**Kick-off: overhead gantry servo manipulator**

A builder of machining lines wants an overhead gantry manipulator that carries castings and fixtures between machines, so that operators stop lifting them with slings. It will order 30 a year.

**What it must do**
- Carry 150 kg on a hook over 4,200 mm lengthwise, 2,500 mm across and 1,850 mm vertically. The lowest hook seat may be 250 mm above the floor at most.
- Reach 1.25 m/s level and 0.9 m/s vertically. Turn the load ±180°, half a turn in 2 s. Loads measure up to 1.0 × 0.6 m.
- Return the hook to within ±1 mm once it has settled.
- Move one load a minute, two shifts a day.
- Hold the load when power fails, and have a two-channel emergency stop.

**Where it stands**
- Indoors at 5 to 40 °C, in coolant mist, on a 250 mm concrete slab.
- Within 7.0 × 5.0 m of floor area, moving parts included, and 6.5 m of headroom.
- Each long side needs a 3.8 m clear opening for pallets.
- The machine may weigh 4,000 kg at most.

**What it connects to**
- 400 V three-phase supply, with motor ratings of 10.6 kW in all. The controls group supplies the cabinet, with a 48 V servo output if needed.
- Tools with an ISO 9409-1-160-6-M10 face.

**Cost and making**
- Aim for a works cost of €65,000 without the cabinet.
- The maker is a steel fabricator with its own machine shop. Its longest milling machine takes 6.5 m, and two fitters assemble each gantry.

The designer's answer:

**1. Loads that set the sizes**

I estimate 490 kg for the bridge, 145 kg for the carriage, 165 kg for the ram with its wrist and 26 kg for the tool. With 150 kg on the hook, X moves 976 kg, Y 486 kg and Z 341 kg. Ramps are limited to 2.5 m/s² in X and 3 m/s² in Y and Z.

- X: 976 × 2.5 = 2.4 kN.
- Y: 486 × 3 = 1.5 kN.
- Z: 341 × 9.81 = 3.3 kN held, and 341 × 12.8 = 4.4 kN on the ramp.

Short of a run into the buffers, the worst sideways pull at the hook comes when the brakes stop X and Y together. I estimate 850 N without the load's swing, still to be tested.

**2. A rigid ram on one bridge beam**

A rope hoist is cheaper and lower, but its load swings, so it cannot return to ±1 mm. A telescopic mast saves height at the price of a second set of guides. One rigid ram peaks at 5.71 m under a 6.5 m limit, so it is enough.

Two bridge beams with the ram between them would avoid twist. One 250 × 250 × 8 mm S355 tube is already stiff enough. The ram hangs 344 mm to one side, so the torque is 341 × 9.81 × 0.344 = 1,150 N m. That twists the beam by 0.0001 rad, or 0.3 mm at the lowest hook position, against the ±1 mm allowed. The second beam goes.

**3. Four columns and no braces**

Diagonals or a middle post would block the pallet openings. The columns stand 5,000 mm apart lengthwise and 3,630 mm across. They are 300 mm boxes of 8 mm S235, which keeps the mass down. Their heads widen to about 700 mm, so each runway end rests on two soles 580 mm apart.

Each runway is a tube 250 wide, 200 high and 8 mm thick. With the carriage at its end of travel, one runway carries 6.7 kN. Sag is F·L³/(48·E·I) = 1.8 mm if the ends could turn freely. The bolted heads reduce it.

**4. Racks, because a screw would whip**

A 5 m screw of 35 mm core has a critical speed near 390 rpm with both ends fixed. At 20 mm lead, 1.25 m/s needs 3,750 rpm. Module 3 helical racks avoid that limit. A 20-tooth pinion rolls 200 mm a turn.

| Axis | Drive | Available, rated / peak | Speed |
|---|---|---|---|
| X | two 1.5 kW servos, 7:1 | 2.0 / 5.9 kN | 1.43 m/s |
| Y | one of the same | 1.0 / 2.95 kN | 1.43 m/s |
| Z | 5.5 kW servo, 10:1 | 5.2 / 9.0 kN | 1.0 m/s |

X and Y exceed their rated force only during short ramps. The Z pinion needs 4.4 kN × 31.8 mm = 140 N m, and its gearhead is rated at 450 N m. The Z servo and gearhead stay on the carriage; riding on the ram, their 31 kg would add 9% to the lifted mass.

Profile rails are size 35, 30 and 25 for X, Y and Z. At rest, the worst X block carries about 5.5 kN of its 49.5 kN rating; when the brakes stop the machine, I estimate 10 kN. The Z blocks are 380 mm apart. Travel, overrun and both buffer strokes come to 1,970 mm and the block pair is 464 mm long, so the 2,440 mm rail just covers 2,434 mm.

**5. Straight seats on crooked tubes**

A welded beam is straight only to about 2 mm. Milling that from an 8 mm wall would leave too little thread for the M8 rail screws. Instead, 20 mm flats are welded on. After stress relief they are milled to 14.5 mm, with 3 mm shoulders that locate the X and Y rails, the racks and one Z rail. The other Z rail is lined up by its blocks.

The runway is 5,800 mm long over its seats and fits the 6.5 m machine. Its seats come in three bars, because one full-length bar would weigh about 90 kg and two fitters must lay it.

The trucks have no floating side. A shim of nominally 4.5 mm is ground to each gap on the erected frame. The portals absorb the remaining span error at an estimated 1.5 kN per mm.

**6. Turning the load with a cable through the middle**

A 150 kg load of 1.0 × 0.6 m has an inertia of 17 kg m². Reaching 150°/s in 0.5 s takes 17 × 5.2 = 89 N m for the load, and I estimate 30 N m more for the motor's rotor behind its reduction. A hollow 50:1 strain wave unit gives 137 N m rated, driven by a frameless 48 V motor. The tool's cable passes through a 31 mm tube in its centre. An outside loop would have to wind round the turning wrist.

The hook seat is about 0.81 m below the wrist bearing. Tilt is 850 N × 0.81 m = 690 N m, against 849 N m permitted. The tool's own 26 kg and the load's swing come on top and have to be worked out; past 849 N m, a larger bearing is needed.

The hook is 35 mm S355 bar. Its seat lies under the wrist axis, 85 mm from the stem, so turning does not swing the load round a circle. Bending at the shank is 850 × 0.363 + 1,922 × 0.085 = 472 N m, or 112 MPa against a yield of 345 MPa. Fatigue at the shrink fit is not yet worked out, nor is the shank's one M16 screw under 850 × 0.503 + 163 = 591 N m.

Near the columns, a 1.0 × 0.6 m load lacks room for a full turn. There the controller must block turns and let such a load in only lengthwise, slowly and above the anchors. Its side then reaches 1,251 + 300 = 1,551 mm from the centreline and a column's foot begins at 1,575 mm, so its swing in that gap of 24 mm is to be tested.

**7. Stopping when something fails**

Each linear axis has two sensors. The first trips 500, 380 and 250 mm before the X, Y and Z buffers. Braking from full speed on the normal ramp takes 406, 338 and 167 mm. The buffers take 900 J each. The heavier X side brings ½ × 679 × 1.425² = 690 J before any motor push. The peak push of 2.95 kN over 55 mm makes that 850 J. Z brings 170 J + (3.3 + 9.0) kN × 55 mm, also 850 J. The spinning rotors add to both, so the total has to be worked out; above 900 J, the buffers must be larger or the push smaller. After a run into the buffers, the stop circuit must block lifting until the wrist bearing has been inspected.

The Z brake gives 32 N m against 10.6 N m from the hanging load.

**8. Leading cables to five motors**

The X chain is fixed at mid-span, which halves the chain needed. The Y chain lies above the bridge, to one side. The Z chain stands on the carriage and arches into the ram. A chain leg standing 1.8 m tall would whip, so a 1,350 mm steel trough holds it. With the ram at the top, 5,478 − 5,088 = 390 mm of chain stays free.

Power and feedback plugs have different inserts, so they cannot be swapped.

**9. How it is made**

- Columns, feet, caps and ribs: laser-cut S235, bent where needed and welded. Thirty a year does not pay for castings.
- Runways, bridge and ram: sawn S355 hollow section, milled after welding.
- Trucks: 19.5 mm S355, ground on both faces.
- The carriage's saddle, shelf, ribs and stop bar, and the tool's plates: sawn and milled 6061, because their mass moves.
- Wrist housing: milled from a 6061 block. Rotor shaft and tool flange: turned C45.
- Covers and trays: laser-cut sheet, bent where needed.
- Bought: rails, racks, pinions, servos, gearheads, wrist drive, chains, buffers, lubricators and sensors. X and Y share one servo and gearhead type.

**10. Assembly and service**

1. Stand the columns on levelling screws and anchor them.
2. Bolt on the railed runways, level the rails, then pour the grout.
3. Fit the trucks, lower the bridge between them, then grind and insert the shims. Push in each X drive clear of its rack, jack it into mesh and clamp it.
4. Fit the saddle, feed the ram up from below and close the stop bar.
5. Fit the Y and Z drives in the same way as those of X.
6. Fit the chain deck, the guide and the ram's cables.
7. Bolt on the closed wrist and plug it in through the ram's hatch. Add the tool.
8. Fit trays, remaining cables and covers. Test the brakes and stop circuit.

Two lubricators feed the racks and the covered Z blocks. For work on the Z drive, the ram is lowered onto its buffer.

**11. Check against the brief**

| Target | Verdict |
|---|---|
| Travel 4,200 / 2,500 / 1,850 mm | Met, with about 5 mm to each buffer |
| 150 kg | Z drive met: 4.4 of 5.2 kN; wrist bearing, hook fatigue and shank screw to be worked out; load test to follow |
| Lowest hook seat 250 mm | Met: 205 mm |
| 1.25 and 0.9 m/s | Met: 1.43 and 1.0 m/s |
| ±180°, half a turn in 2 s | Missed: near the columns, a 1.0 × 0.6 m load lacks room for a full turn, and an open hook turns a load only as far as its eye grips; elsewhere about 1.7 s by calculation, to be tested |
| ±1 mm return | To be tested |
| One load a minute, two shifts | Time met: full strokes out and back take about 16 s; drive forces suffice; life to be worked out and tested |
| Hold without power | Missed: by calculation the one brake holds three times the Z load, but if it or the gearing fails, nothing catches the ram |
| Two-channel stop | Provided for; to be tested with the cabinet |
| 5 to 40 °C, coolant mist | To be tested |
| 250 mm slab | Depth met: anchors go 170 mm deep; their pull-out under a buffer stop is to be tested |
| 7.0 × 5.0 m, 6.5 m high | Met by the machine alone: about 6.2 × 4.5 m and 5.76 m with buffers compressed; still open with fence and light curtains |
| 3.8 m openings | Met: 4.28 m between column heads |
| 4,000 kg | Met: under 3,500 kg estimated |
| 400 V, 10.6 kW | Met: 3 × 1.5 + 5.5 + 0.56 for the wrist = 10.56 kW |
| ISO tool face | Met: six M10 on a 160 mm circle, 100 mm pilot |
| €65,000 | Not costed; plate columns, standard tubes, welded-on seats and a shared drive type serve it |

I accept none of these weak spots. Z has one brake and no counterweight. The wrist has no hard stop, so the controller must limit cable twist until a stop just past ±180° is added. A run into the buffers at full speed and load may overload the wrist bearing, which must then be inspected; a larger bearing or longer buffers must cure that. With the lower Z buffer solid, the hook's tip is only about 40 mm above the floor.

**12. Still to change: one brake, an open hook and no fence**

The model that follows lacks these three changes, so the needs behind them are missed. All hold up its release, and so do the wrist's stop and bearing, the open sums, the swing test near the columns and the buyer's answer on turning.

- Z needs a second spring-applied brake that grips the ram itself and alone can catch it falling with its load, which takes more than their 3.3 kN. Its room and mass on the carriage have to be worked out.
- A jolt can lift the load's eye over the horn of the open hook. A latch must shut the hook and hold the eye against the 89 N m of a turn. Its shape, and how it opens to let the eye in and out, have to be worked out.
- The tip or the load can crush a foot. The gantry needs a fence, with light curtains at the pallet openings wired into the two-channel stop. Their distance from the moving load has to be worked out; they may take more floor.

Can the buyer have every load turned before it gets near the columns?

design.py (build123d, millimetres) builds the pieces and their assembly, and ends with product, the parts list, where each made piece names the folder of its shop programs. Its other words: bodies: what moves as one, the first standing still; joins: how the copies of a body hold; joints: a tree, each at 0 in the pose drawn; stops: copies that meet at the end of a range; couples: gears, screws, belts and cables; cables: drawn only; order: each copy with the way it comes from, and how far; show: about six seconds of the product at work; stands: false if it is held, hung or bolted down; mounted: what a wall, door or bench holds; yearly: how many are made in a year; spec: the ratings, loads, sizes and flows of such a product; drives: what moves each axis; tools: tool points with their payload; unit: two parts of one bought reducer or screw; tolerances: datums, sizes and fits that matter, by piece. Part 1 of 5:

FILE: design.py
"""Four-column servo gantry robot: X 4200, Y 2500, Z 1850, a turning wrist and a hook tool for 150 kg."""
import math
from collections import namedtuple
from functools import cache

from build123d import *


RIGHT, LEFT, BACK, FRONT, UP, DOWN = (1, 0, 0), (-1, 0, 0), (0, 1, 0), (0, -1, 0), (0, 0, 1), (0, 0, -1)
STANDING, HANGING = (Align.CENTER, Align.CENTER, Align.MIN), (Align.CENTER, Align.CENTER, Align.MAX)
SIDES = (-1, 1)
Tube = namedtuple("Tube", "w h wall r")
Plate = namedtuple("Plate", "l w t")

# ---------------------------------------------------------------- standard parts
PITCH = {3: 0.5, 4: 0.7, 5: 0.8, 6: 1, 8: 1.25, 10: 1.5, 12: 1.75, 16: 2, 20: 2.5}
FINE_PITCH = {12: 1, 16: 1.5, 18: 1, 20: 1.5, 23: 1}
CLEARANCE = {3: 3.4, 4: 4.5, 5: 5.5, 6: 6.6, 8: 9, 10: 11, 12: 13.5, 16: 17.5, 20: 24}
COUNTERBORE = {4: 8, 5: 10, 6: 11, 8: 15, 10: 18, 12: 20}
CAP_HEAD = {3: (5.5, 2.5), 4: (7, 3), 5: (8.5, 4), 6: (10, 5), 8: (13, 6), 10: (16, 8), 12: (18, 10), 16: (24, 14)}  # ISO 4762: head, key
HEXAGON = {6: (10, 4, 5.2), 8: (13, 5.3, 6.8), 10: (16, 6.4, 8.4), 12: (18, 7.5, 10.8), 16: (24, 10, 14.8), 20: (30, 12.5, 18)}  # flats, head, nut
WASHER = {10: (10.5, 20, 2), 16: (17, 30, 3), 20: (21, 37, 3)}  # ISO 7089
Guide = namedtuple("Guide", "size rail_w rail_h waist pitch screw sink height gap width length steel holes deep")
X_GUIDE = Guide(35, 34, 29, 25, 80, 8, 12, 55, 7.5, 70, 112.4, 80, 50, 12)
Y_GUIDE = Guide(30, 28, 26, 20.5, 80, 8, 12, 45, 6, 60, 97.4, 70, 40, 10)
Z_GUIDE = Guide(25, 23, 22, 16.6, 60, 6, 9, 40, 5.5, 48, 84, 58, 35, 8)
# Runways, bridge and ram are stress-relieved and straightened to 2 mm with their seats welded on; then seats and joint faces are milled.
Seat = namedtuple("Seat", "l edges lands")  # edges and lands lie across the travel; the lands are the reference shoulders of rail and rack
SEAT_FLAT, SEAT_T, SHOULDER = 20, 14.5, 3
SEAT_JOINT = 2
STRIKER, STRIKER_SCREWS = Plate(80, 80, 50), 50
BUFFER_D, BUFFER_H, BUFFER_STROKE, BUFFER_THREAD, BUFFER_STUD = 80, 80, 55, 12, 25
OVERRUN = 5  # from the end of a working stroke to its buffer
SENSOR_D, SENSOR_L, SENSOR_GAP, SENSOR_HOLE = 12, 70, 2, 12.5
CAM_PAST = OVERRUN + BUFFER_STROKE  # a cam covers both its sensors until the buffer is solid
CAM_EARLY = 3  # a sensor switches this far before a cam's edge reaches its axis
CAM_MIDDLE = CAM_PAST / 2 + CAM_EARLY
GLAND_H, DOWEL_GRIP = 24, 0.02
EARTH_LUG, EARTH_BARREL, EARTH_WASHER, EARTH_OFF = Plate(24, 12, 1), 7, (6.4, 11, 0.7), 150  # DIN 46234 on DIN 6798

# ---------------------------------------------------------------- rack drives
MODULE, TEETH, TOOTH_PITCH, PRESSURE, BACKLASH = 3, 20, 10, 20, 0.1
HELIX = math.acos(MODULE * math.pi / TOOTH_PITCH)
FLANK = math.atan(math.tan(math.radians(PRESSURE)) / math.cos(HELIX))
PINION_R, PINION_W, PINION_L, PINION_HUB = TEETH * TOOTH_PITCH / math.tau, 30, 58, 50
Rack = namedtuple("Rack", "total l")  # a set, and each of its lengths
RACK_W, RACK_T, RACK_GAP, RACK_SCREW_PITCH, RACK_SCREW_Y = 29, 29, 0.4, 125, 9
RACK_PINS, RACK_PIN_D, RACK_PIN_L = 500, 8, 40
MESH = RACK_W - MODULE + PINION_R  # from the rack's back to the pinion's axis
REACH, PINION_LIFT = 90, 2  # gearhead flange and pinion face above the seat
PINION_END, RETAINER_D, RETAINER_T = PINION_LIFT - REACH, 44, 6
SHAFT_D, JOURNAL_D = 32, 45
KEY, KEY_SEAT, KEY_TOP = Plate(50, 10, 8), 11, 19.3  # DIN 6885 A on a shaft of 32
CARRIER_Z, PLANET_Z, RING_TOP, HUB_SLIT, HUB_SCREW_SEAT, HUB_SCREW_BACK = 40, 54, 80, 2, 6, 18
Gearhead = namedtuple("Gearhead", "flange pilot pilot_l pcd screw ring")
Drive = namedtuple("Drive", "head ratio gear_l flange pilot pcd screw shaft shaft_l motor_l plate_t plate_w ears")
SMALL = Drive(Gearhead(110, 90, 28, 120, 8, 84), 7, 145, 130, 110, 145, 8, 22, 55, 215, 15, 120, 160)
LARGE = Drive(Gearhead(140, 130, 18, 165, 10, 108), 10, 190, 180, 114.3, 200, 12, 35, 79, 320, 20, 150, 210)
MOTOR_FLANGE_T, PLUG_X, PLUG_RISE, PLUG_BACK, PLUG_L = 14, 20, 20, 45, 55
MOTOR_PLATE_RIM, MOTOR_SLOTS_Y, MOTOR_SLOT_PLAY, DRIVE_HOLE, OUT_OF_MESH = 15, 80, 6, 104, 6.5
JACK, JACK_OFF, JACK_Z, JACK_SCREWS, JACK_SCREW_L = Plate(60, 25, 25), 22.5, 8, 40, 45
FELT_TEETH, FELT_AXLE, FELT_COLLAR, FEED_SCREW_L, FEED_SCREW_HEAD = 18, 12, 22, 45, 16
FELT_MESH = RACK_W - MODULE + FELT_TEETH * TOOTH_PITCH / math.tau
X_FELT, Y_FELT, Z_FELT = 110, 110, 140  # from each driving pinion to the felt pinion that greases its rack

# An axis ends where its buffer is touched; rails, racks and all clearances leave room for the buffer's whole stroke.
SPAN_X, SPAN_Y = 5000, 3630
X_POSE, X_ENDS = -940, (-1875, 2335)
Y_POSE = -1040
Z_RANGE = (-995, 865)

# ---------------------------------------------------------------- columns
FOOT, FOOT_Z, FOOT_CORNER, FOOT_WINDOW = Plate(520, 760, 25), 15, 40, (220, 360)
ANCHOR_PITCH, LEVELLER_PITCH, ANCHOR_L = (420, 330), (420, 500), 70  # anchors are drawn above the slab only
LEVEL_PAD, LEVELLER_L = Plate(70, 70, 8), 60
COLUMN_W, COLUMN_T, COLUMN_BEND_R = 300, 8, 12
COLUMN_Z, COLUMN_H = FOOT_Z + FOOT.t, 2920
KNEE_H, FOOT_FLARE, NECK_H, HEAD_FLARE = 860, 90, 2520, 200
INSIDE = COLUMN_W / 2 - COLUMN_T
FACE_LINE = [(-INSIDE - FOOT_FLARE, 0), (-INSIDE, KNEE_H), (-INSIDE, COLUMN_H)]
SIDE_LINE = [(-INSIDE, 0), (-INSIDE, NECK_H), (-INSIDE - HEAD_FLARE, COLUMN_H)]
VENT_D, VENT_PITCH, VENT_H = 26, 380, 2830
CAP, CAP_Y, CAP_WINDOW = Plate(720, 380, 20), -30, (400, 200)
CAP_TOP = COLUMN_Z + COLUMN_H + CAP.t
# The welded column's head is milled in one set-up: two seats in the cap for the runway's soles and, square to them, the joint plate's inner face.
CAP_SEAT, CAP_SEAT_R = Plate(80, 220, 3), 20
JOINT = Plate(720, 260, 16)
JOINT_HEEL = Plate(JOINT.l, 8, 4)  # the strip that keeps the plate's full thickness along its weld
JOINT_BOLTS = [(x, z) for z in (3020, 3205) for x in (-285, -90, 90, 285)]
RIB_X, RIB_LAND = 130, 12
UPPER_RIB, LOWER_RIB, FOOT_RIB = Plate(48, 210, 10), Plate(62, 300, 10), Plate(70, 200, 10)

# ---------------------------------------------------------------- runways
RUNWAY, RUNWAY_L, RUNWAY_Z = Tube(250, 200, 8, 16), 5720, 3100
PAD, PAD_Z, PAD_WINDOW = Plate(720, 250, 22), 3115, (600, 100)
SOLE, SOLE_X = Plate(200, 60, 20 + CAP_SEAT.t), 290
END_PLATE = Plate(240, 190, 6)
LIFT_HOLE_D, LIFT_HOLE_X, LIFT_HOLE_Z = 40, 1800, -8
X_RAIL_L, X_RAIL_X, X_RAIL_Z = 5120, 240, 3150
X_RACK, X_RACK_X, X_RACK_Y = Rack(5000, 1000), 250, 42
X_SEAT = Seat(1934, (-30, 70), [(-30, -X_GUIDE.rail_w / 2), (24, X_RACK_Y)])
X_STOP, X_STOP_Z, X_BUFFER_OUT = Plate(60, 80, 100), 3072, 54

# ---------------------------------------------------------------- tray, duct, chains
Chain = namedtuple("Chain", "pitch width height plate bar radius bend ears")
X_CHAIN = Chain(67, 150, 55, 5, 6, 195, 9, 186)
Y_CHAIN = Chain(56, 110, 45, 4, 5, 143, 8, 134)
Z_CHAIN = Chain(46, 64, 36, 3, 4, 135, 9, 0)
Z_ANCHOR = Z_CHAIN._replace(ears=88)
Z_STAND = Chain(46, 68.6, 44.6, 1, 4, 0, 0, 104)
X_LINKS, Y_LINKS, Z_LINKS, Z_STAND_LINKS, Z_STAND_CLOSED = (33, 18), (22, 4), (18, 20), 21, 15
EAR_L, EAR_T, EAR_SCREWS, EAR_RIM = 56, 4, 40, 7
TRAY_L, TRAY_W, TRAY_H, TRAY_T, TRAY_LIP, TRAY_BEND_R, TRAY_Y, TRAY_Z = 1900, 220, 130, 3, 60, 4, -290, 3250
TRAY_JOINT = 2
TRAY_LINE = [(-TRAY_W / 2, TRAY_H), (-TRAY_W / 2, 0), (TRAY_LIP - TRAY_W / 2, 0)]
TROUGH_LINE = [(-TRAY_W / 2, TRAY_H), (-TRAY_W / 2, 0), (TRAY_W / 2, 0), (TRAY_W / 2, TRAY_H)]  # a floor under the fixed cables
TROUGH_SLOT, TROUGH_SLOT_X = (840, TRAY_W - 2 * TRAY_LIP), -480
BEARER, BEARERS_X = Plate(275, 80, 10), (-2095, -950, 950, 2095)
WEB = Plate(275, 215, 10)
DUCT, DUCT_X, DUCT_FLANGE, DUCT_SCREWS = Tube(50, 120, 3, 6), 2780, Plate(130, 210, 6), 100
DUCT_MOUTH, DUCT_MOUTH_X = (DUCT.w + 10, DUCT.h + 10), DUCT_X - TRAY_L
Enclosure = namedtuple("Enclosure", "l w t screws thread")  # l runs from lug to lug, t stands off the wall
LUG_OUT, LUG_T = 24, 4
BASE_BOX, BASE_BOX_Z = Enclosure(300, 240, 200, 200, 8), 1150
BOX_PLATE, BOX_PLATE_Y = Plate(380, 480, 8), 100
LUBRICATOR, PUMP_L, OUTLETS, OUTLET_PITCH, OUTLET_L = Enclosure(150, 100, 96, 70, 6), 60, 6, 12, 10
DUCT_Z = BASE_BOX_Z + BASE_BOX.l / 2
DUCT_L = TRAY_Z - DUCT_Z - 2 * DUCT_FLANGE.t

# ---------------------------------------------------------------- bridge
BRIDGE_TUBE, BRIDGE_Z = Tube(250, 250, 8, 16), 3125
TRUCK, TRUCK_Z, TRUCK_CORNER = Plate(740, 400, 19.5), 3145, 12
TRUCK_FACE = SPAN_Y / 2 - RUNWAY.w / 2 - SEAT_T - X_GUIDE.height - TRUCK.t
X_BLOCK, X_PINION, X_SENSOR, X_SENSOR_Z = 290, 270, 250, 3022
X_CAM = Plate(2 * X_SENSOR + CAM_PAST, 12, 40)
X_STRIKER, X_STOPS = (TRUCK.l - STRIKER.l) / 2, [end + s * ((TRUCK.l + X_STOP.l) / 2 + BUFFER_H) for s, end in zip(SIDES, X_ENDS)]
DATUM_PINS, DATUM_PIN_D, DATUM_PIN_L, DATUM_PIN_OUT = 66, 8, 30, 12  # each truck rests on its blocks by four pins
DATUM_SPOTS = [(s * X_BLOCK + k * DATUM_PINS / 2, X_RAIL_Z + (X_GUIDE.width + DATUM_PIN_D) / 2) for s in SIDES for k in SIDES]
X_PINION_Z = X_RAIL_Z + X_RACK_Y + MESH
X_REACH = X_GUIDE.height + TRUCK.t + SMALL.plate_t  # the X motor plates lie on the ground trucks
END_FLANGE, END_WINDOW = Plate(280, 350, 20), (190, 190)
SHIM_T = 4.5  # ground to the gap as erected; what the span still varies, the portals take up, at about 1.5 kN a mm
END_BOLTS = [(x, s * 152) for s in SIDES for x in (-110, -40, 40, 110)]
END_DOWELS = [(0, s * 152) for s in SIDES]
BRIDGE_L = 2 * (TRUCK_FACE - SHIM_T - END_FLANGE.t)
Y_RAIL_L, Y_RAILS_APART, Y_BLOCK = 3120, 170, 155
Y_RACK, Y_RACK_X, Y_RACK_Y, Y_PINION = Rack(3000, 1000), -100, 60, 180
Y_RAIL_SEAT, Y_RACK_SEAT = Seat(Y_RAIL_L / 3, (-20, 20), [(-20, -Y_GUIDE.rail_w / 2)]), Seat(Y_RACK.total / 2, (-10, 30), [(-10, 0)])
Y_SENSOR = 190
Y_CAM = Plate(2 * Y_SENSOR + CAM_PAST, 12, 25)
BRIDGE_TOP = BRIDGE_Z + BRIDGE_TUBE.h / 2
TOW, TOW_Y, TOW_ARM_L, TOW_OVER, TOW_X = Tube(100, 50, 6, 12), -1510, 740, 10, -14
TOW_TOP = TRAY_Z + TRAY_T + 2 * X_CHAIN.radius
TOW_POST_L = TOW_TOP - TOW.h - BRIDGE_TOP
STUB_L, STUB_X, STUBS_Y = 200, 176, (-960, -320, 320, 960)
Y_TRAY, Y_TRAY_H, Y_TRAY_X, Y_TRAY_Z = Plate(1450, 160, 2), 45, 190, BRIDGE_TOP + TOW.w
Y_TRAY_LINE = [(-Y_TRAY.w / 2, Y_TRAY_H), (-Y_TRAY.w / 2, 0), (Y_TRAY.w / 2, 0), (Y_TRAY.w / 2, Y_TRAY_H)]
Y_FEED, Y_FEED_WINDOW, Y_ANCHOR, Y_TOW = 700, (110, 90), 70, 72
ENTRY_BOX, ENTRY_BOX_Z = Enclosure(170, 240, 120, 60, 6), 3470
BRIDGE_BOX, BRIDGE_BOX_Z = Enclosure(300, 220, 250, 150, 8), 3110
Clamp = namedtuple("Clamp", "l edges t lanes off bores")  # edges and lanes lie across the cables, from the screw
LEAD_CLAMP, LEAD_CLAMPS_Y, LEADS_Z = Clamp(16, (-14, 14), 20, (-7, 7), 14, (5.2, 5.2)), (-1250, -850, -450), 3037
BRIDGE_PUMP_AT = (-640, 3150)  # y, z

# ---------------------------------------------------------------- carriage
SLIDE, SLIDE_Z, GROOVE = Plate(630, 430, 35), 3315, 5  # the blocks sit in milled grooves
SLIDE_RIGHT = -BRIDGE_TUBE.w / 2 - SEAT_T - Y_GUIDE.height + GROOVE
SLIDE_LEFT, SLIDE_TOP, SLIDE_BOTTOM = SLIDE_RIGHT - SLIDE.t, SLIDE_Z + SLIDE.l / 2, SLIDE_Z - SLIDE.l / 2
SLIDE_X = SLIDE_RIGHT - SLIDE.t / 2
Y_ENDS = [s * (TRUCK_FACE - BUFFER_H - STRIKER.t - SLIDE.w / 2) for s in SIDES]
Z_BLOCKS_Z, Z_RAIL_Y, Z_RACK_Y, Z_PINION_Z, Z_PINION_HOLE = (3150, 3530), 75, -49, 3495, 80
# The saddle hangs by a shoulder on its upper Y blocks, and has a shoulder outside each pair of Z blocks.
Y_GROOVES = [(SLIDE_Z - z - Y_GUIDE.width / 2 - play, SLIDE_Z - z + Y_GUIDE.width / 2 + 2) for s, play in zip(SIDES, (2, 0)) for z in [BRIDGE_Z + s * Y_RAILS_APART / 2]]
Z_GROOVES = [sorted((s * 40, s * (Z_RAIL_Y + Z_GUIDE.width / 2))) for s in SIDES]
SADDLE_PUMP_AT, GREASE_HOLE, GREASE_HOLE_Z = (-155, 3510), 14, 3362
SHELF, SHELF_Y, SHELF_SCREWS_Y = Plate(245, 230, 25), 165, (75, 122, 190)
SHELF_TOP = BRIDGE_TOP + SEAT_T + REACH - SMALL.plate_t
# The cheeks are the saddle's ribs: they take the ram's moment from the upper Z blocks down to the Y blocks.
CHEEK, CHEEK_Y, CHEEK_SCREWS_Z = Plate(610, 230, 20), Y_BLOCK, (3095, 3155, 3270, 3400, 3470, 3530, 3580)
STOP_BAR, STOP_BAR_Z, STOP_BAR_SCREWS = Plate(2 * CHEEK_Y + 30, 80, 80), 3210, 50
Z_SENSORS_Z = (3110, 3360)
DECK, DECK_Y, DECK_SCREWS_Y, DECK_EARTH = Plate(485, 176, 8), 18, (-50, 15, 90), (105, -30)
COVER_T, COVER_R, COVER_LEFT, COVER_Z, COVER_H, COVER_SCREWS_Z = 1.5, 3, -545, 3135, 690, (3040, 3260, 3400)
COVER_LINE = [(SLIDE_RIGHT, -SLIDE.w / 2), (COVER_LEFT, -SLIDE.w / 2), (COVER_LEFT, SLIDE.w / 2), (SLIDE_RIGHT, SLIDE.w / 2)]
COVER_TOP, COVER_NOTCH = Plate(330, 50, COVER_T), ((SLIDE.t + STRIKER.w) / 2 + 2, STRIKER.l + 4)
SKIRT_W, SKIRT_SCREWS_Y = 424, (-100, 0, 100)
SKIRT_LINE = [(SLIDE.t / 2, COVER_Z - COVER_H / 2 - SLIDE_BOTTOM), (SLIDE.t / 2, 0), (-SLIDE.t / 2, 0)]
POST_D, POST_WALL, POST_L, POST_Y, POST_COLLAR, POST_COLLAR_Z = 30, 3, 1430, 62, (46, 40), 4800
POST_GRIP, POST_CAP_D, POST_CAP_L = 29.1, 33, 20
# The Z chain stands in a trough that is open toward the ram. Two braces carry it on a foot, which the deck's screws clamp to the saddle.
Z_SIDE_PLAY, Z_BACK_PLAY = 3, 6
Z_TROUGH, Z_TROUGH_DEEP, Z_TROUGH_RISE = Plate(1350, Z_CHAIN.width + 2 * Z_SIDE_PLAY, 3), 47, 90  # inside sizes; the cables pass under its end
LIP, LIP_ANGLE, LIP_START, LIP_RELIEF, LIP_BREAK = 15, math.radians(30), 150, 4, 0.3  # flared lips lead the links in
Z_TROUGH_SIDE = [(-Z_TROUGH_DEEP - LIP * math.cos(LIP_ANGLE), Z_TROUGH.w / 2 + LIP * math.sin(LIP_ANGLE)), (-Z_TROUGH_DEEP, Z_TROUGH.w / 2), (0, Z_TROUGH.w / 2)]
Z_TROUGH_LINE = Z_TROUGH_SIDE + [(x, -y) for x, y in Z_TROUGH_SIDE[::-1]]
BRACE, BRACE_SOLE, BRACE_HEAD, BRACE_BACK, BRACE_R = Plate(140, 220, 5), 87, 50, 10, 10
GUIDE_FOOT, GUIDE_SCREWS_X, GUIDE_SCREWS_APART = Plate(144, DECK.w, 10), -90, 36
BOARD, BOARD_SCREWS, BOARD_LIFT, BOARD_X, BOARD_Z = Plate(80, 60, 1.6), (70, 50), 6, -290, 3420
GLAND_Y, GLAND_Z = 195, 3440
BOARD_INPUTS, BOARD_TRUNK, BOARD_SOCKET_H = [(x, -18) for x in (-22.5, -7.5, 7.5, 22.5)], (0, 20), 8

# ---------------------------------------------------------------- ram
RAM_TUBE, RAM_L, RAM_BOTTOM = Tube(160, 200, 5, 10), 2460, 2170
RAM_TOP = RAM_BOTTOM + RAM_L
RAM_X = SLIDE_LEFT + GROOVE - Z_GUIDE.height - SEAT_T - RAM_TUBE.w / 2
Z_RAIL_L, Z_RAIL_Z, Z_RACK, Z_RACK_Z = 2440, 3405, Rack(2250, 750), 3475
Z_RACK_SEAT = Seat(Z_RAIL_L, (-90, -20), [(Z_GUIDE.rail_w / 2 - Z_RAIL_Y, Z_RACK_Y)])  # one land locates the master rail and the rack
Z_RAIL_SEAT = Seat(Z_RAIL_L, (Z_RAIL_Y - 15, Z_RAIL_Y + 15), [])  # the second rail is lined up by its blocks
RAM_FLANGE, RAM_WINDOW = Plate(220, 220, 17), (140, 180)
RAM_CAP, RAM_CAP_WINDOW, Z_CHAIN_X = Plate(156, 196, 8), (70, 140), 35
Z_BEND_Z, Z_STAND_RISE = 5045, 82
Z_CHAIN_END = Z_BEND_Z - Z_LINKS[1] * Z_CHAIN.pitch
HANGER, HANGER_FLANGE, HANGER_SCREWS = Plate(660, 132, 5), 50, [(-35, -45), (-35, 45)]  # carries the chain's end and the cables inside the ram
HANGER_LINE = [(-HANGER_FLANGE, 0), (-HANGER.t, 0), (-HANGER.t, -HANGER.l)]
RAM_CLAMP, RAM_CLAMPS_Y, RAM_CLAMP_DOWN = Clamp(16, (-21, 14), 20, (-11.5, 8), 10, (15.2, 8.2)), (-48, 48), 640
LUG, LUG_BUFFER = Plate(100, 180, 40), 60  # as deep as the wall's flat, so that the ram's side walls bear it
LUGS_Z = [STOP_BAR_Z - end - s * (STOP_BAR.w / 2 + BUFFER_H) for s, end in zip(SIDES, Z_RANGE)]
FLAG, FLAG_X = Plate(Z_SENSORS_Z[1] - Z_SENSORS_Z[0] + CAM_PAST, 20, 15), 30
BAIL_D, BAIL_R, BAIL_LEG, BAIL_ANGLE, BAIL_Y = 14, 24, 180, 160, -84
HATCH, HATCH_Z, HATCH_HOLE, HATCH_SCREWS = Plate(130, 110, 3), 2235, 92, (104, 84)
RAM_EARTH = (-25, RAM_TUBE.h / 2 - RAM_TUBE.wall, HATCH_Z)  # opposite the hatch

# ---------------------------------------------------------------- wrist
WRIST, WRIST_CORNER, WRIST_SCREWS, WRIST_DOWELS = Plate(220, 220, 155), 6, 184, [(-98, -60), (98, 55)]
WRIST_Z = RAM_BOTTOM - RAM_FLANGE.t - WRIST.t
WAVE_RATIO, WAVE_OD, WAVE_FLANGE_T, WAVE_PCD, WAVE_BODY, WAVE_DEPTH, WAVE_OUT_Z, WAVE_L = 50, 175, 14, 158, 140, 40, 30, 79
WAVE_BORE, WAVE_SHAFT, WAVE_OUT_D, WAVE_OUT_PCD, WAVE_IN_D, WAVE_IN_PCD = 46, 55, 118, 88, 64, 55
WAVE_Z, STATOR_Z, ENCODER_Z, LID_Z = 22, 73, 107, 144.5
WAVE_IN = WAVE_L - WAVE_OUT_Z - 1
STATOR_D, STATOR_BORE, STATOR_L, WINDING_H, AIR_GAP, ROTOR_BORE, ROTOR_OVER = 115, 87, 25, 6.5, 0.6, 72, 2
ENCODER_D, ENCODER_BORE, ENCODER_HUB, ENCODER_H, ENCODER_SET_Z = 102, 70, 84, 18, 14
READER, READER_Y, READER_SCREWS = Plate(35, 25, 10), 64, [(-14, 68.5), (14, 68.5)]
BRAKE_D, BRAKE_BORE, BRAKE_H, BRAKE_PCD, BRAKE_DISC_D, BRAKE_DISC_T, BRAKE_DISC_Z = 120, 74, 18, 108, 96, 5, 3.5
LID_D, LID_T, LID_PCD, LID_BORE, LID_SOCKET_Y, LID_SOCKET_H = 194, 10, 182, 37, 70, 8
LOWER_BORES = [(178, WAVE_Z), (WAVE_BODY, 63.5), (112, STATOR_Z)]  # diameter, up to
UPPER_BORES = [(LID_D, LID_Z), (170, ENCODER_Z), (122, ENCODER_Z - 3), (STATOR_D + 0.05, STATOR_Z)]  # diameter, down to
LEAD_POCKET_D, LEAD_POCKET_Z, STATOR_SLOTS, ROTOR_POLES = 28, 96, 24, 28
LEAD_IN, FIT, REAM_STOCK = 0.5, 0.04, 0.2
ROTOR_SHAFT_D, ROTOR_SKIRT, ROTOR_FLOOR, ROTOR_FLAT, ROTOR_SLOT = 76, 4, 6, 1, (12, 9)
FLANGE_D, FLANGE_T, FLANGE_RIM, FLANGE_PCD, FLANGE_PILOT, FLANGE_RECESS, FLANGE_DOWEL = 200, 27, 3, 160, 100, 8, 10  # ISO 9409-1-160-6-M10
FLANGE_NECK, FLANGE_STEP = 146, 20
FLANGE_Z = WRIST_Z + WAVE_Z - WAVE_OUT_Z - FLANGE_T
LINER_D, LINER_BORE, LINER_L, LINER_Z = 35, 31, 185, 12
CENTRING_BORE, CENTRING_L = 80, 15.5
HOME_AT = (-85, -75)  # the wrist's reference sensor and its dog

# ---------------------------------------------------------------- tool
TOOL_PLATE, TOOL_X, TOOL_SIDE, TOOL_SCREWS_Y = Plate(220, 200, 20), -10, Plate(225, 200, 16), (-85, -58, 58, 85)
TOOL_H = TOOL_SIDE.l + 2 * TOOL_PLATE.t
TOOL_Z, TOOL_SIDES = FLANGE_Z - TOOL_H, TOOL_PLATE.l - TOOL_SIDE.t
TOOL_COVER, TOOL_COVER_SCREWS = Plate(TOOL_PLATE.l, TOOL_H, 2), 160
PANE, PANE_AT, PANE_LAP = Plate(76, 150, 3), (-15, -45), 12
HOOK_D, HOOK_R, HOOK_STEM, HOOK_RISE, HOOK_RAMP, HOOK_CREST_R, HOOK_DROOP, HOOK_TIP, HOOK_CHAMFER = 35, 85, 365, 15, 10, 70, 55, 70, 2
HOOK_X = -HOOK_R
SOCKET_D, SOCKET_L, SOCKET_BORE, SOCKET_DEPTH, SOCKET_BOLT, SOCKET_DOWEL = 60, 140, HOOK_D - 0.08, 70, 45, 20  # shrunk on the hook
HORN_D, HORN_FOOT, HORN_R, HORN_LEAN, HORN_TIP, HORN_SUNK = 16, 25, 32, 50, 40, 10
PROBE_X, PROBE_Z, PROBE_STEM, PROBE_HEAD, PROBE_THREAD, PROBE_NECK = 200, 1705, 235, 110, 18, 36
ARM_T, ARM_SCREWS_Z = 25, (55, 85)
ARM_OUTLINE = [(0, 40), (78, 0), (118, 0), (118, 30), (84, 30), (14, 100), (0, 100)]
PROBE_GLAND, HOSE_GLAND = (40, 1850), (-45, 1775)  # y, z on the right side
HOOK_SENSOR_Z, HOOK_SENSOR_L, HOSE_D = 1490, 60, 24
CLIP_L, CLIP_WALL, CLIP_BARB = 44, 3, 0.8  # the sensor's clip snaps onto the hook's stem from the side


# ================================================================ patterns, holes and sections
def at(origin, z=UP, x=None):
    """The place whose own z and x point as given."""
    return Plane(origin, x_dir=x or (RIGHT if abs(z[0]) < 0.9 else BACK), z_dir=z).location


def spot(place, point=(0, 0, 0)):
    return tuple(round(v, 4) + 0.0 for v in (place * Pos(*point)).position)


def way(place, direction=UP):
    return tuple(round(v, 6) + 0.0 for v in (place * Pos(*direction)).position - place.position)


def grid(dx, dy, z=0, x=0, y=0):
    return [(x + i * dx / 2, y + j * dy / 2, z) for i in SIDES for j in SIDES]


def ring(d, count, z=0, start=0, x=0):
    return [(x + d / 2 * math.cos(a), d / 2 * math.sin(a), z) for a in (math.radians(start + 360 * k / count) for k in range(count))]


def row(length, pitch):
    count = round(length / pitch)
    return [(k - (count - 1) / 2) * pitch for k in range(count)]


Holes = namedtuple("Holes", "kind d depth along points pitch blind sink")


def plain(d, depth, points, along=DOWN):
    return Holes("plain", d, depth, along, points, 0, False, None)


def clear(m, depth, points, along=DOWN, sink=0):
    return Holes("plain", CLEARANCE[m], depth, along, points, 0, False, (COUNTERBORE[m], sink) if sink else None)


def tapped(m, depth, points, along=DOWN, blind=False, fine=False):
    return Holes("tapped", m, depth, along, points, (FINE_PITCH if fine else PITCH)[m], blind, None)


def reamed(d, depth, points, along=DOWN, blind=False):
    return Holes("reamed", d, depth, along, points, 0, blind, None)


def drill(table):
    """Cuts a table of holes into the part that is being built."""
    for holes in table.values():
        with Locations(*[at(p, tuple(-v for v in holes.along)) for p in holes.points]):
            if holes.sink:
                CounterBoreHole(holes.d / 2, holes.sink[0] / 2, holes.sink[1], holes.depth)
            else:
                Hole(holes.d / 2, holes.depth)
            if holes.blind and holes.pitch:
                Hole((holes.d - holes.pitch) / 2, holes.depth + 3 * holes.pitch)
            if holes.blind and holes.kind == "reamed":
                Hole((holes.d - REAM_STOCK) / 2, holes.depth + 0.5)


def beside(line, t):
    """The line that runs t to the left of a line of corners."""
    normals = [Vector(a[1] - b[1], b[0] - a[0]).normalized() for a, b in zip(line, line[1:])]
    mitres = [(m + n) * (t / (1 + m.dot(n))) for m, n in zip(normals[:1] + normals, normals + normals[-1:])]
    return [(x + m.X, y + m.Y) for (x, y), m in zip(line, mitres)]


def bent_section(line, t, r):
    """Sheet that lies to the left of a line of corners, bent to the inner radius r."""
    other = beside(line, t)
    with BuildSketch() as section:
        Polygon(*line, *other[::-1], align=None)
        for a, b, c, twin in zip(line, line[1:], line[2:], other[1:]):
            to_left = (b[0] - a[0]) * (c[1] - b[1]) > (b[1] - a[1]) * (c[0] - b[0])
            for corner, radius in ((b, r + t * to_left), (twin, r + t * (not to_left))):
                fillet(section.vertices().sort_by_distance((*corner, 0))[0], radius)
    return section.sketch


def flat_plate(size, corner=0, window=None, holes=None, window_at=(0, 0)):
    with BuildPart() as plate:
        with BuildSketch() as outline:
            Rectangle(size.l, size.w)
            if corner:
                fillet(outline.vertices(), corner)
            if window:
                with Locations(window_at):
                    RectangleRounded(*window, min(size.t, 20), mode=Mode.SUBTRACT)
        extrude(amount=size.t)
        drill(holes or {})
    return plate.part


def box_tube(section, length, holes=None):
    with BuildPart() as tube:
        with BuildSketch():
            RectangleRounded(section.w, section.h, section.r)
            RectangleRounded(section.w - 2 * section.wall, section.h - 2 * section.wall, section.r - section.wall, mode=Mode.SUBTRACT)
        extrude(amount=length / 2, both=True)
        drill(holes or {})
    return tube.part


def milled_seat(size, holes):
    """A flat bar whose floors lie on z = 0, between its lands."""
    with BuildPart() as flat:
        with BuildSketch(Plane.YZ):
            for (low, high), t in [(size.edges, SEAT_T), *((land, SEAT_T + SHOULDER) for land in size.lands)]:
                with Locations((low, -SEAT_T)):
                    Rectangle(high - low, t, align=Align.MIN)
        extrude(amount=(size.l - SEAT_JOINT) / 2, both=True)
        drill(holes)
    return flat.part


def sleeve(bore, d, length):
    with BuildPart() as part:
        Cylinder(d / 2, length, align=STANDING)
        Hole(bore / 2)
    return part.part


# ================================================================ where things lie on each link
# A seat's frame: origin on its milled floor, x along the travel, y the way the rack's teeth point, z out of the face.
X_SEAT_FRAME = at((0, RUNWAY.w / 2 + SEAT_T, X_RAIL_Z), BACK, LEFT)
Y_RAIL_FRAMES = [at((-BRIDGE_TUBE.w / 2 - SEAT_T, 0, BRIDGE_Z + s * Y_RAILS_APART / 2), LEFT, FRONT) for s in SIDES]
Y_RACK_FRAME = at((Y_RACK_X, Y_RACK_Y, BRIDGE_TOP + SEAT_T), UP, FRONT)
Z_SEAT_FRAME = at((RAM_TUBE.w / 2 + SEAT_T, 0, Z_RAIL_Z), RIGHT, DOWN)
RUNWAY_FRAME = at((0, 0, RUNWAY_Z), RIGHT, BACK)
BRIDGE_FRAME = at((0, 0, BRIDGE_Z), FRONT)
RAM_FRAME = Pos(0, 0, RAM_BOTTOM + RAM_L / 2)
SLIDE_FRAME = at((SLIDE_LEFT, 0, SLIDE_Z), RIGHT, DOWN)
SHELF_FRAME = Pos(SLIDE_RIGHT + SHELF.l / 2, SHELF_Y, SHELF_TOP - SHELF.t)
DECK_FRAME = Pos(SLIDE_LEFT + DECK.l / 2, DECK_Y, SLIDE_TOP)
DECK_TOP = SLIDE_TOP + DECK.t
Z_STAND_X = RAM_X + Z_CHAIN_X + 2 * Z_CHAIN.radius
GUIDE_FOOT_FRAME, GUIDE_FOOT_TOP = Pos(SLIDE_LEFT + GUIDE_FOOT.l / 2, DECK_Y, DECK_TOP), DECK_TOP + GUIDE_FOOT.t
Z_TROUGH_X = Z_STAND_X + Z_CHAIN.height / 2 + Z_BACK_PLAY
Y_DRIVE_FRAME = Y_RACK_FRAME * Pos(Y_RACK_Y - Y_PINION, MESH, REACH)
Z_DRIVE_FRAME = Pos(RAM_X, 0, 0) * Z_SEAT_FRAME * Pos(Z_RAIL_Z - Z_PINION_Z, Z_RACK_Y + MESH, REACH)
Y_STRIKER_FRAMES = [at((SLIDE_X, s * SLIDE.w / 2, BRIDGE_Z), (0, s, 0), UP) for s in SIDES]
CHEEK_FRAMES = [at((SLIDE_LEFT - CHEEK.w / 2, s * CHEEK_Y - CHEEK.t / 2, SLIDE_TOP - CHEEK.l / 2), BACK, UP) for s in SIDES]
SADDLE_BOARD_FRAME = at((BOARD_X, CHEEK_Y + CHEEK.t / 2, BOARD_Z), BACK, LEFT)
SADDLE_PUMP_FRAME, BRIDGE_PUMP_FRAME = at((SLIDE_RIGHT, *SADDLE_PUMP_AT), RIGHT, DOWN), at((BRIDGE_TUBE.w / 2, *BRIDGE_PUMP_AT), RIGHT, FRONT)
HANGER_FRAME = Pos(Z_CHAIN_X - Z_CHAIN.height / 2 - 1, 0, RAM_TOP + RAM_CAP.t)
Z_ANCHOR_FRAMES = [at((0, 0, Z_CHAIN_END - RAM_TOP - RAM_CAP.t), RIGHT, along) for along in (UP, DOWN)]  # on the hanger
RAM_CLAMP_FRAMES = [at((0, y, -RAM_CLAMP_DOWN), RIGHT, along) for y, along in zip(RAM_CLAMPS_Y, (DOWN, UP))]
TOOL_SIDE_FRAMES = [at((TOOL_X + s * TOOL_SIDES / 2 - TOOL_SIDE.t / 2, 0, TOOL_Z + TOOL_H / 2), RIGHT, DOWN) for s in SIDES]


def within(frame, points, source=Location()):
    """Points of one frame, as another frame sees them."""
    return [spot(frame.inverse() * source, p) for p in points]


def rail_spots(guide, length, x=0, y=0, z=0):
    return [(x + s, y, z) for s in row(length, guide.pitch)]


def rack_spots(length, x=0, y=0, z=0):
    return [(x + s, y + RACK_SCREW_Y, z) for s in row(length, RACK_SCREW_PITCH)]


def pin_spots(rack, x=0, y=0, z=0):
    return [(x + middle + s * RACK_PINS / 2, y + RACK_SCREW_Y, z) for middle in row(*rack) for s in SIDES]


def rack_seat_holes(screws, pins):
    """The pin holes are reamed through rack and seat together, once the lengths are butted against the shoulder."""
    return {"racks": tapped(8, SEAT_T, screws), "pins": reamed(RACK_PIN_D - DOWEL_GRIP, SEAT_T, pins)}


def run_out(tube, wall, seats, holes):
    """A seat is drilled on its tube, and the same drill runs on through the wall."""
    points = [p for seat in seats for p in within(tube, holes.points, seat * Pos(0, 0, -SEAT_T))]
    return plain(round(holes.d - (holes.pitch or REAM_STOCK), 1), wall, points, way(tube.inverse() * seats[0], DOWN))


def jack_frame(drive):
    return Pos(0, drive.plate_w / 2 + JACK_OFF, -drive.plate_t)


def drive_holes(drive, frame, t, felt):
    """The threads that a motor plate and its jack block need, and the hole for the felt pinion's feed screw."""
    return {"motor plate": tapped(10, t, [spot(frame, p) for p in grid(drive.ears, MOTOR_SLOTS_Y, -drive.plate_t)]),
            "jack block": tapped(8, t, [spot(frame * jack_frame(drive), (s * JACK_SCREWS / 2, 0, 0)) for s in SIDES]),
            "felt pinion": clear(8, t, [spot(frame, (felt, FELT_MESH - MESH, -drive.plate_t))])}


# ================================================================ hole tables, each in its piece's coordinates
STRIKER_SPOTS = [(s * STRIKER_SCREWS / 2, 0, 0) for s in SIDES]
STRIKER_HOLES = {"screws": clear(10, STRIKER.t, [(x, y, STRIKER.t) for x, y, _ in STRIKER_SPOTS], sink=15)}
STOP_HOLES = {"buffer": tapped(BUFFER_THREAD, BUFFER_STUD + 3, [(X_STOP.l / 2, 0, X_BUFFER_OUT)], LEFT, True)}
FOOT_HOLES = {"anchors": clear(20, FOOT.t, [(i * ANCHOR_PITCH[0] / 2, j * ANCHOR_PITCH[1], FOOT.t) for i in SIDES for j in (-1, 0, 1)]),
              "levellers": tapped(20, FOOT.t, grid(*LEVELLER_PITCH, FOOT.t))}
CAP_SEATS = [(s * SOLE_X, -CAP_Y) for s in SIDES]
JOINT_HOLES = {"bolts": clear(20, JOINT.t, [(x, z - CAP_TOP - JOINT.w / 2, JOINT.t) for x, z in JOINT_BOLTS])}
PAD_HOLES = {"bolts": tapped(20, PAD.t, [(x, z - PAD_Z, PAD.t) for x, z in JOINT_BOLTS])}
BEARER_HOLES = {"tray": tapped(6, BEARER.t, grid(X_CHAIN.ears, EAR_SCREWS, BEARER.t, (BEARER.l - TRAY_W) / 2))}
TRAY_SCREWS_X = sorted({s * abs((x + k * apart / 2 + TRAY_L / 2) % TRAY_L - TRAY_L / 2) for s in SIDES for k in SIDES
                        for x, apart in [*((x, EAR_SCREWS) for x in (0, *BEARERS_X)), (DUCT_X, DUCT_SCREWS)]})
TRAY_HOLES = {"screws": plain(7, TRAY_T, [(x, -X_CHAIN.ears / 2, TRAY_T) for x in TRAY_SCREWS_X])}
TROUGH_HOLES = {"screws": plain(7, TRAY_T, [(x, s * X_CHAIN.ears / 2, TRAY_T) for x in TRAY_SCREWS_X for s in SIDES])}
DUCT_FLANGE_HOLES = {"screws": plain(7, DUCT_FLANGE.t, grid(DUCT_SCREWS, X_CHAIN.ears, DUCT_FLANGE.t))}


def lug_spots(box, z=0):
    return grid(box.l + LUG_OUT, box.screws, z)


# Earth points, each beside its box and with its x toward it.
BASE_EARTH, BRIDGE_EARTH = at((0, BASE_BOX.w / 2 + EARTH_OFF, 0), UP, FRONT), at((BRIDGE_BOX.l / 2 + EARTH_OFF, LEADS_Z - BRIDGE_BOX_Z, 0), UP, LEFT)
BOX_PLATE_FRAME = Pos(0, BOX_PLATE_Y, -BOX_PLATE.t)
BOX_PLATE_HOLES = {"box": tapped(BASE_BOX.thread, BOX_PLATE.t, within(BOX_PLATE_FRAME, lug_spots(BASE_BOX))),
                   "earth": tapped(6, BOX_PLATE.t, within(BOX_PLATE_FRAME, [spot(BASE_EARTH)]))}


# The runways are alike and the rear one stands turned round, so the rows of holes run equally far to both ends.
X_RAIL_SPOTS = rail_spots(X_GUIDE, X_RAIL_L + 2 * X_RAIL_X)
X_RACK_SPOTS = rack_spots(X_RACK.total + 2 * X_RACK_X, y=X_RACK_Y)
X_PIN_SPOTS = [(x, X_RACK_Y + RACK_SCREW_Y, 0) for x in row(X_RACK.total + 2 * X_RACK_X, RACK_PINS)]
RUNWAY_HOLES = {"seats": run_out(RUNWAY_FRAME, RUNWAY.wall, [X_SEAT_FRAME], tapped(X_GUIDE.screw, SEAT_T, X_RAIL_SPOTS)),
                **{name: plain(LIFT_HOLE_D, RUNWAY.wall, [(k * RUNWAY.w / 2, LIFT_HOLE_Z, s * LIFT_HOLE_X) for s in SIDES], (-k, 0, 0)) for name, k in (("lift, inside", 1), ("lift, outside", -1))}}


def x_seat_holes(k):
    """k: -1, 0 or 1, the left, middle or right length as the bridge sees them."""
    rail, screws, pins = ([(x - k * X_SEAT.l, y, z) for x, y, z in spots if abs(x - k * X_SEAT.l) < X_SEAT.l / 2] for spots in (X_RAIL_SPOTS, X_RACK_SPOTS, X_PIN_SPOTS))
    return {"rail": tapped(X_GUIDE.screw, SEAT_T, rail), **rack_seat_holes(screws, pins)}


TRUCK_HOLES = {"blocks": clear(8, TRUCK.t, [p for s in SIDES for p in grid(X_GUIDE.holes, X_GUIDE.holes, TRUCK.t, s * X_BLOCK, X_RAIL_Z - TRUCK_Z)]),
               "bridge": clear(16, TRUCK.t, [(x, y + BRIDGE_Z - TRUCK_Z, TRUCK.t) for x, y in END_BOLTS]),
               "dowels": reamed(10, TRUCK.t, [(x, y + BRIDGE_Z - TRUCK_Z, TRUCK.t) for x, y in END_DOWELS]),
               "strikers": tapped(10, TRUCK.t, [(s * (X_STRIKER - x), X_STOP_Z - TRUCK_Z, TRUCK.t) for s in SIDES for x, _, _ in STRIKER_SPOTS]),
               "sensors": plain(SENSOR_HOLE, TRUCK.t, [(s * X_SENSOR, X_SENSOR_Z - TRUCK_Z, TRUCK.t) for s in SIDES]),
               "datum pins": reamed(DATUM_PIN_D - DOWEL_GRIP, TRUCK.t, [(x, z - TRUCK_Z, TRUCK.t) for x, z in DATUM_SPOTS]),
               "Y buffer": tapped(BUFFER_THREAD, TRUCK.t, [(SLIDE_X, BRIDGE_Z - TRUCK_Z, TRUCK.t)]),
               **drive_holes(SMALL, Pos(X_PINION, X_PINION_Z - TRUCK_Z, TRUCK.t + SMALL.plate_t), TRUCK.t, -X_FELT)}
END_FLANGE_HOLES = {"bolts": tapped(16, END_FLANGE.t, [(*p, END_FLANGE.t) for p in END_BOLTS]),
                    "dowels": reamed(10 - DOWEL_GRIP, END_FLANGE.t, [(*p, END_FLANGE.t) for p in END_DOWELS])}
SHIM_HOLES = {"bolts and dowels": plain(19, SHIM_T, [(*p, SHIM_T) for p in END_BOLTS + END_DOWELS])}
Y_RAIL_SEAT_FRAMES = [frame * Pos(x, 0) for frame in Y_RAIL_FRAMES for x in row(Y_RAIL_L, Y_RAIL_SEAT.l)]
Y_RACK_SEAT_FRAMES = [Y_RACK_FRAME * Pos(x, 0) for x in row(Y_RACK.total, Y_RACK_SEAT.l)]
Y_RAIL_SEAT_HOLES = {"rail": tapped(Y_GUIDE.screw, SEAT_T, rail_spots(Y_GUIDE, Y_RAIL_SEAT.l))}
Y_RACK_SEAT_HOLES = rack_seat_holes(rack_spots(Y_RACK_SEAT.l), [(x, RACK_SCREW_Y, 0) for x in row(Y_RACK_SEAT.l, RACK_PINS)])
BRIDGE_BOX_FRAME = at((BRIDGE_TUBE.w / 2, 0, BRIDGE_BOX_Z), RIGHT, BACK)
LEAD_CLAMP_FRAMES = [at((BRIDGE_TUBE.w / 2, y, LEADS_Z), RIGHT, BACK) for y in LEAD_CLAMPS_Y]
BRIDGE_HOLES = {"rails": run_out(BRIDGE_FRAME, BRIDGE_TUBE.wall, Y_RAIL_SEAT_FRAMES, Y_RAIL_SEAT_HOLES["rail"]),
                **{name: run_out(BRIDGE_FRAME, BRIDGE_TUBE.wall, Y_RACK_SEAT_FRAMES, holes) for name, holes in Y_RACK_SEAT_HOLES.items()},
                "lubricator": tapped(LUBRICATOR.thread, BRIDGE_TUBE.wall, within(BRIDGE_FRAME, lug_spots(LUBRICATOR), BRIDGE_PUMP_FRAME), LEFT),
                "clamps": tapped(5, BRIDGE_TUBE.wall, within(BRIDGE_FRAME, [spot(f) for f in LEAD_CLAMP_FRAMES]), LEFT),
                "earth": tapped(6, BRIDGE_TUBE.wall, within(BRIDGE_FRAME, [spot(BRIDGE_EARTH)], BRIDGE_BOX_FRAME), LEFT),
                "box": tapped(BRIDGE_BOX.thread, BRIDGE_TUBE.wall, within(BRIDGE_FRAME, lug_spots(BRIDGE_BOX), BRIDGE_BOX_FRAME), LEFT)}
TOW_POST_FRAME = Pos(0, TOW_Y, BRIDGE_TOP + TOW_POST_L / 2)
TOW_ARM_FRAME = at((0, TOW_Y + TOW.h / 2 + TOW_OVER - TOW_ARM_L / 2, TOW_TOP - TOW.h / 2), FRONT)
ENTRY_BOX_FRAME = at((0, TOW_Y - TOW.h / 2, ENTRY_BOX_Z), FRONT, UP)

X_TOW_FRAME = Pos(TOW_X, TRAY_Y - SPAN_Y / 2, TOW_TOP)
Y_TOW_FRAME = at((Y_TRAY_X, Y_TOW, DECK_TOP), UP, BACK)
TOW_POST_HOLES = {"box": tapped(ENTRY_BOX.thread, TOW.wall, within(TOW_POST_FRAME, lug_spots(ENTRY_BOX), ENTRY_BOX_FRAME), BACK)}
TOW_ARM_HOLES = {"chain": tapped(6, TOW.wall, within(TOW_ARM_FRAME, grid(EAR_SCREWS, X_CHAIN.ears), X_TOW_FRAME), FRONT)}
STUB_HOLES = {"tray": tapped(6, TOW.wall, [(TOW.w / 2, 0, Y_TRAY_X - STUB_X + s * Y_CHAIN.ears / 2) for s in SIDES], LEFT)}
Y_TRAY_HOLES = {"stubs": plain(7, Y_TRAY.t, [(s * Y_CHAIN.ears / 2, y - Y_TRAY.l / 2, Y_TRAY.t) for y in STUBS_Y[2:] for s in SIDES])}
Y_FEED_HOLES = {**Y_TRAY_HOLES, "anchor": plain(7, Y_TRAY.t, grid(Y_CHAIN.ears, EAR_SCREWS, Y_TRAY.t, y=Y_ANCHOR - Y_TRAY.l / 2))}


def slide_spots(x, points):
    return within(SLIDE_FRAME, [(x, y, z) for y, z, *_ in points])


SLIDE_HOLES = {
    "Z blocks": clear(6, SLIDE.t, slide_spots(SLIDE_RIGHT, [p for s in SIDES for z in Z_BLOCKS_Z for p in grid(Z_GUIDE.holes, Z_GUIDE.holes, 0, s * Z_RAIL_Y, z)]), sink=12),
    "Y blocks": clear(8, SLIDE.t, slide_spots(SLIDE_LEFT, [p for y, z, _ in grid(2 * Y_BLOCK, Y_RAILS_APART, y=BRIDGE_Z) for p in grid(Y_GUIDE.holes, Y_GUIDE.holes, 0, y, z)]), UP, 14),
    "cheeks": clear(10, SLIDE.t, slide_spots(SLIDE_RIGHT, [(s * CHEEK_Y, z) for s in SIDES for z in CHEEK_SCREWS_Z]), sink=16),
    "shelf": clear(10, SLIDE.t, slide_spots(SLIDE_LEFT, [(y, SHELF_TOP - SHELF.t / 2) for y in SHELF_SCREWS_Y]), UP, 16),
    **{name: tapped(10, 18, within(SLIDE_FRAME, STRIKER_SPOTS, f), way(f, DOWN), True) for name, f in zip(("striker, front", "striker, rear"), Y_STRIKER_FRAMES)},
    "sensors": plain(SENSOR_HOLE, SLIDE.t, slide_spots(SLIDE_RIGHT, [(s * Y_SENSOR, BRIDGE_Z) for s in SIDES])),
    "gland": tapped(16, SLIDE.t, slide_spots(SLIDE_RIGHT, [(GLAND_Y, GLAND_Z)]), fine=True),
    "grease lines": plain(GREASE_HOLE, SLIDE.t, slide_spots(SLIDE_RIGHT, [(s * Z_RAIL_Y, GREASE_HOLE_Z) for s in SIDES])),
    "lubricator": tapped(LUBRICATOR.thread, 14, within(SLIDE_FRAME, lug_spots(LUBRICATOR), SADDLE_PUMP_FRAME), DOWN, True),
    "deck": tapped(8, 19, slide_spots(SLIDE_X, [(y, SLIDE_TOP) for y in DECK_SCREWS_Y]), RIGHT, True),
    "skirt": tapped(6, 13, slide_spots(SLIDE_X, [(y, SLIDE_BOTTOM) for y in SKIRT_SCREWS_Y]), LEFT, True),
    "cover, front": tapped(6, 13, slide_spots(SLIDE_X, [(-SLIDE.w / 2, z) for z in COVER_SCREWS_Z]), BACK, True),
    "cover, rear": tapped(6, 13, slide_spots(SLIDE_X, [(SLIDE.w / 2, z) for z in COVER_SCREWS_Z]), FRONT, True),
    **drive_holes(LARGE, SLIDE_FRAME.inverse() * Z_DRIVE_FRAME, SLIDE.t, Z_FELT)}
SLIDE_DRIVE_AT = spot(SLIDE_FRAME.inverse() * Z_DRIVE_FRAME, (0, OUT_OF_MESH / 2, 0))[:2]
SHELF_HOLES = {"carriage": tapped(10, 24, [(-SHELF.l / 2, y - SHELF_Y, SHELF.t / 2) for y in SHELF_SCREWS_Y], RIGHT, True),
               **drive_holes(SMALL, SHELF_FRAME.inverse() * Y_DRIVE_FRAME, SHELF.t, Y_FELT)}
SHELF_DRIVE_AT = spot(SHELF_FRAME.inverse() * Y_DRIVE_FRAME)[:2]


def cheek_spots(x, heights, y=CHEEK_Y):
    return within(CHEEK_FRAMES[1], [(x, y, z) for z in heights])


CHEEK_HOLES = {"carriage": tapped(10, 24, cheek_spots(SLIDE_LEFT, CHEEK_SCREWS_Z), FRONT, True),
               "bar": tapped(10, 24, cheek_spots(SLIDE_LEFT - CHEEK.w, [STOP_BAR_Z + s * STOP_BAR_SCREWS / 2 for s in SIDES]), BACK, True),
               "dowel": reamed(10 - DOWEL_GRIP, 22, cheek_spots(SLIDE_LEFT - CHEEK.w, [STOP_BAR_Z]), BACK, True),
               "sensors": plain(SENSOR_HOLE, CHEEK.t, cheek_spots(RAM_X + FLAG_X, Z_SENSORS_Z, CHEEK_Y + CHEEK.t / 2)),
               "board": tapped(3, 10, within(CHEEK_FRAMES[1], grid(*BOARD_SCREWS), SADDLE_BOARD_FRAME), DOWN, True)}
STOP_BAR_HOLES = {"cheeks": clear(10, STOP_BAR.t, grid(2 * CHEEK_Y, STOP_BAR_SCREWS, STOP_BAR.t), sink=11),
                  "dowels": reamed(10, 22, [(s * CHEEK_Y, 0, 0) for s in SIDES], UP, True)}
DECK_HOLES = {"carriage": clear(8, DECK.t, within(DECK_FRAME, [(SLIDE_X, y, DECK_TOP) for y in DECK_SCREWS_Y])),
              "guide": tapped(6, DECK.t, within(DECK_FRAME, [(GUIDE_SCREWS_X, s * GUIDE_SCREWS_APART / 2, DECK_TOP) for s in SIDES])),
              "earth": tapped(6, DECK.t, within(DECK_FRAME, [(*DECK_EARTH, DECK_TOP)])),
              "chains": tapped(6, DECK.t, within(DECK_FRAME, grid(EAR_SCREWS, Y_CHAIN.ears), Y_TOW_FRAME) + within(DECK_FRAME, grid(EAR_SCREWS, Z_STAND.ears, DECK_TOP, Z_STAND_X)))}
GUIDE_FOOT_HOLES = {name: clear(m, GUIDE_FOOT.t, within(GUIDE_FOOT_FRAME, DECK_HOLES[name].points, DECK_FRAME * Pos(0, 0, GUIDE_FOOT.t))) for name, m in (("carriage", 8), ("guide", 6))}
COVER_HOLES = {name: plain(7, COVER_T, [(SLIDE_X, s * (SLIDE.w / 2 + COVER_T), z - COVER_Z) for z in COVER_SCREWS_Z], (0, -s, 0)) for name, s in (("front", -1), ("rear", 1))}
SKIRT_HOLES = {"screws": plain(7, COVER_T, [(0, y, -COVER_T) for y in SKIRT_SCREWS_Y], UP)}
JACK_HOLES = {"screws": clear(8, JACK.t, [(s * JACK_SCREWS / 2, 0, JACK.t) for s in SIDES]), "jack": tapped(8, JACK.w, [(0, JACK.w / 2, JACK_Z)], FRONT)}


def motor_plate_holes(drive):
    return {"gearhead": clear(drive.head.screw, drive.plate_t, ring(drive.head.pcd, 4, -drive.plate_t, 45), UP, drive.head.screw + 0.5)}


Z_RACK_AT = (Z_RAIL_Z - Z_RACK_Z, Z_RACK_Y)
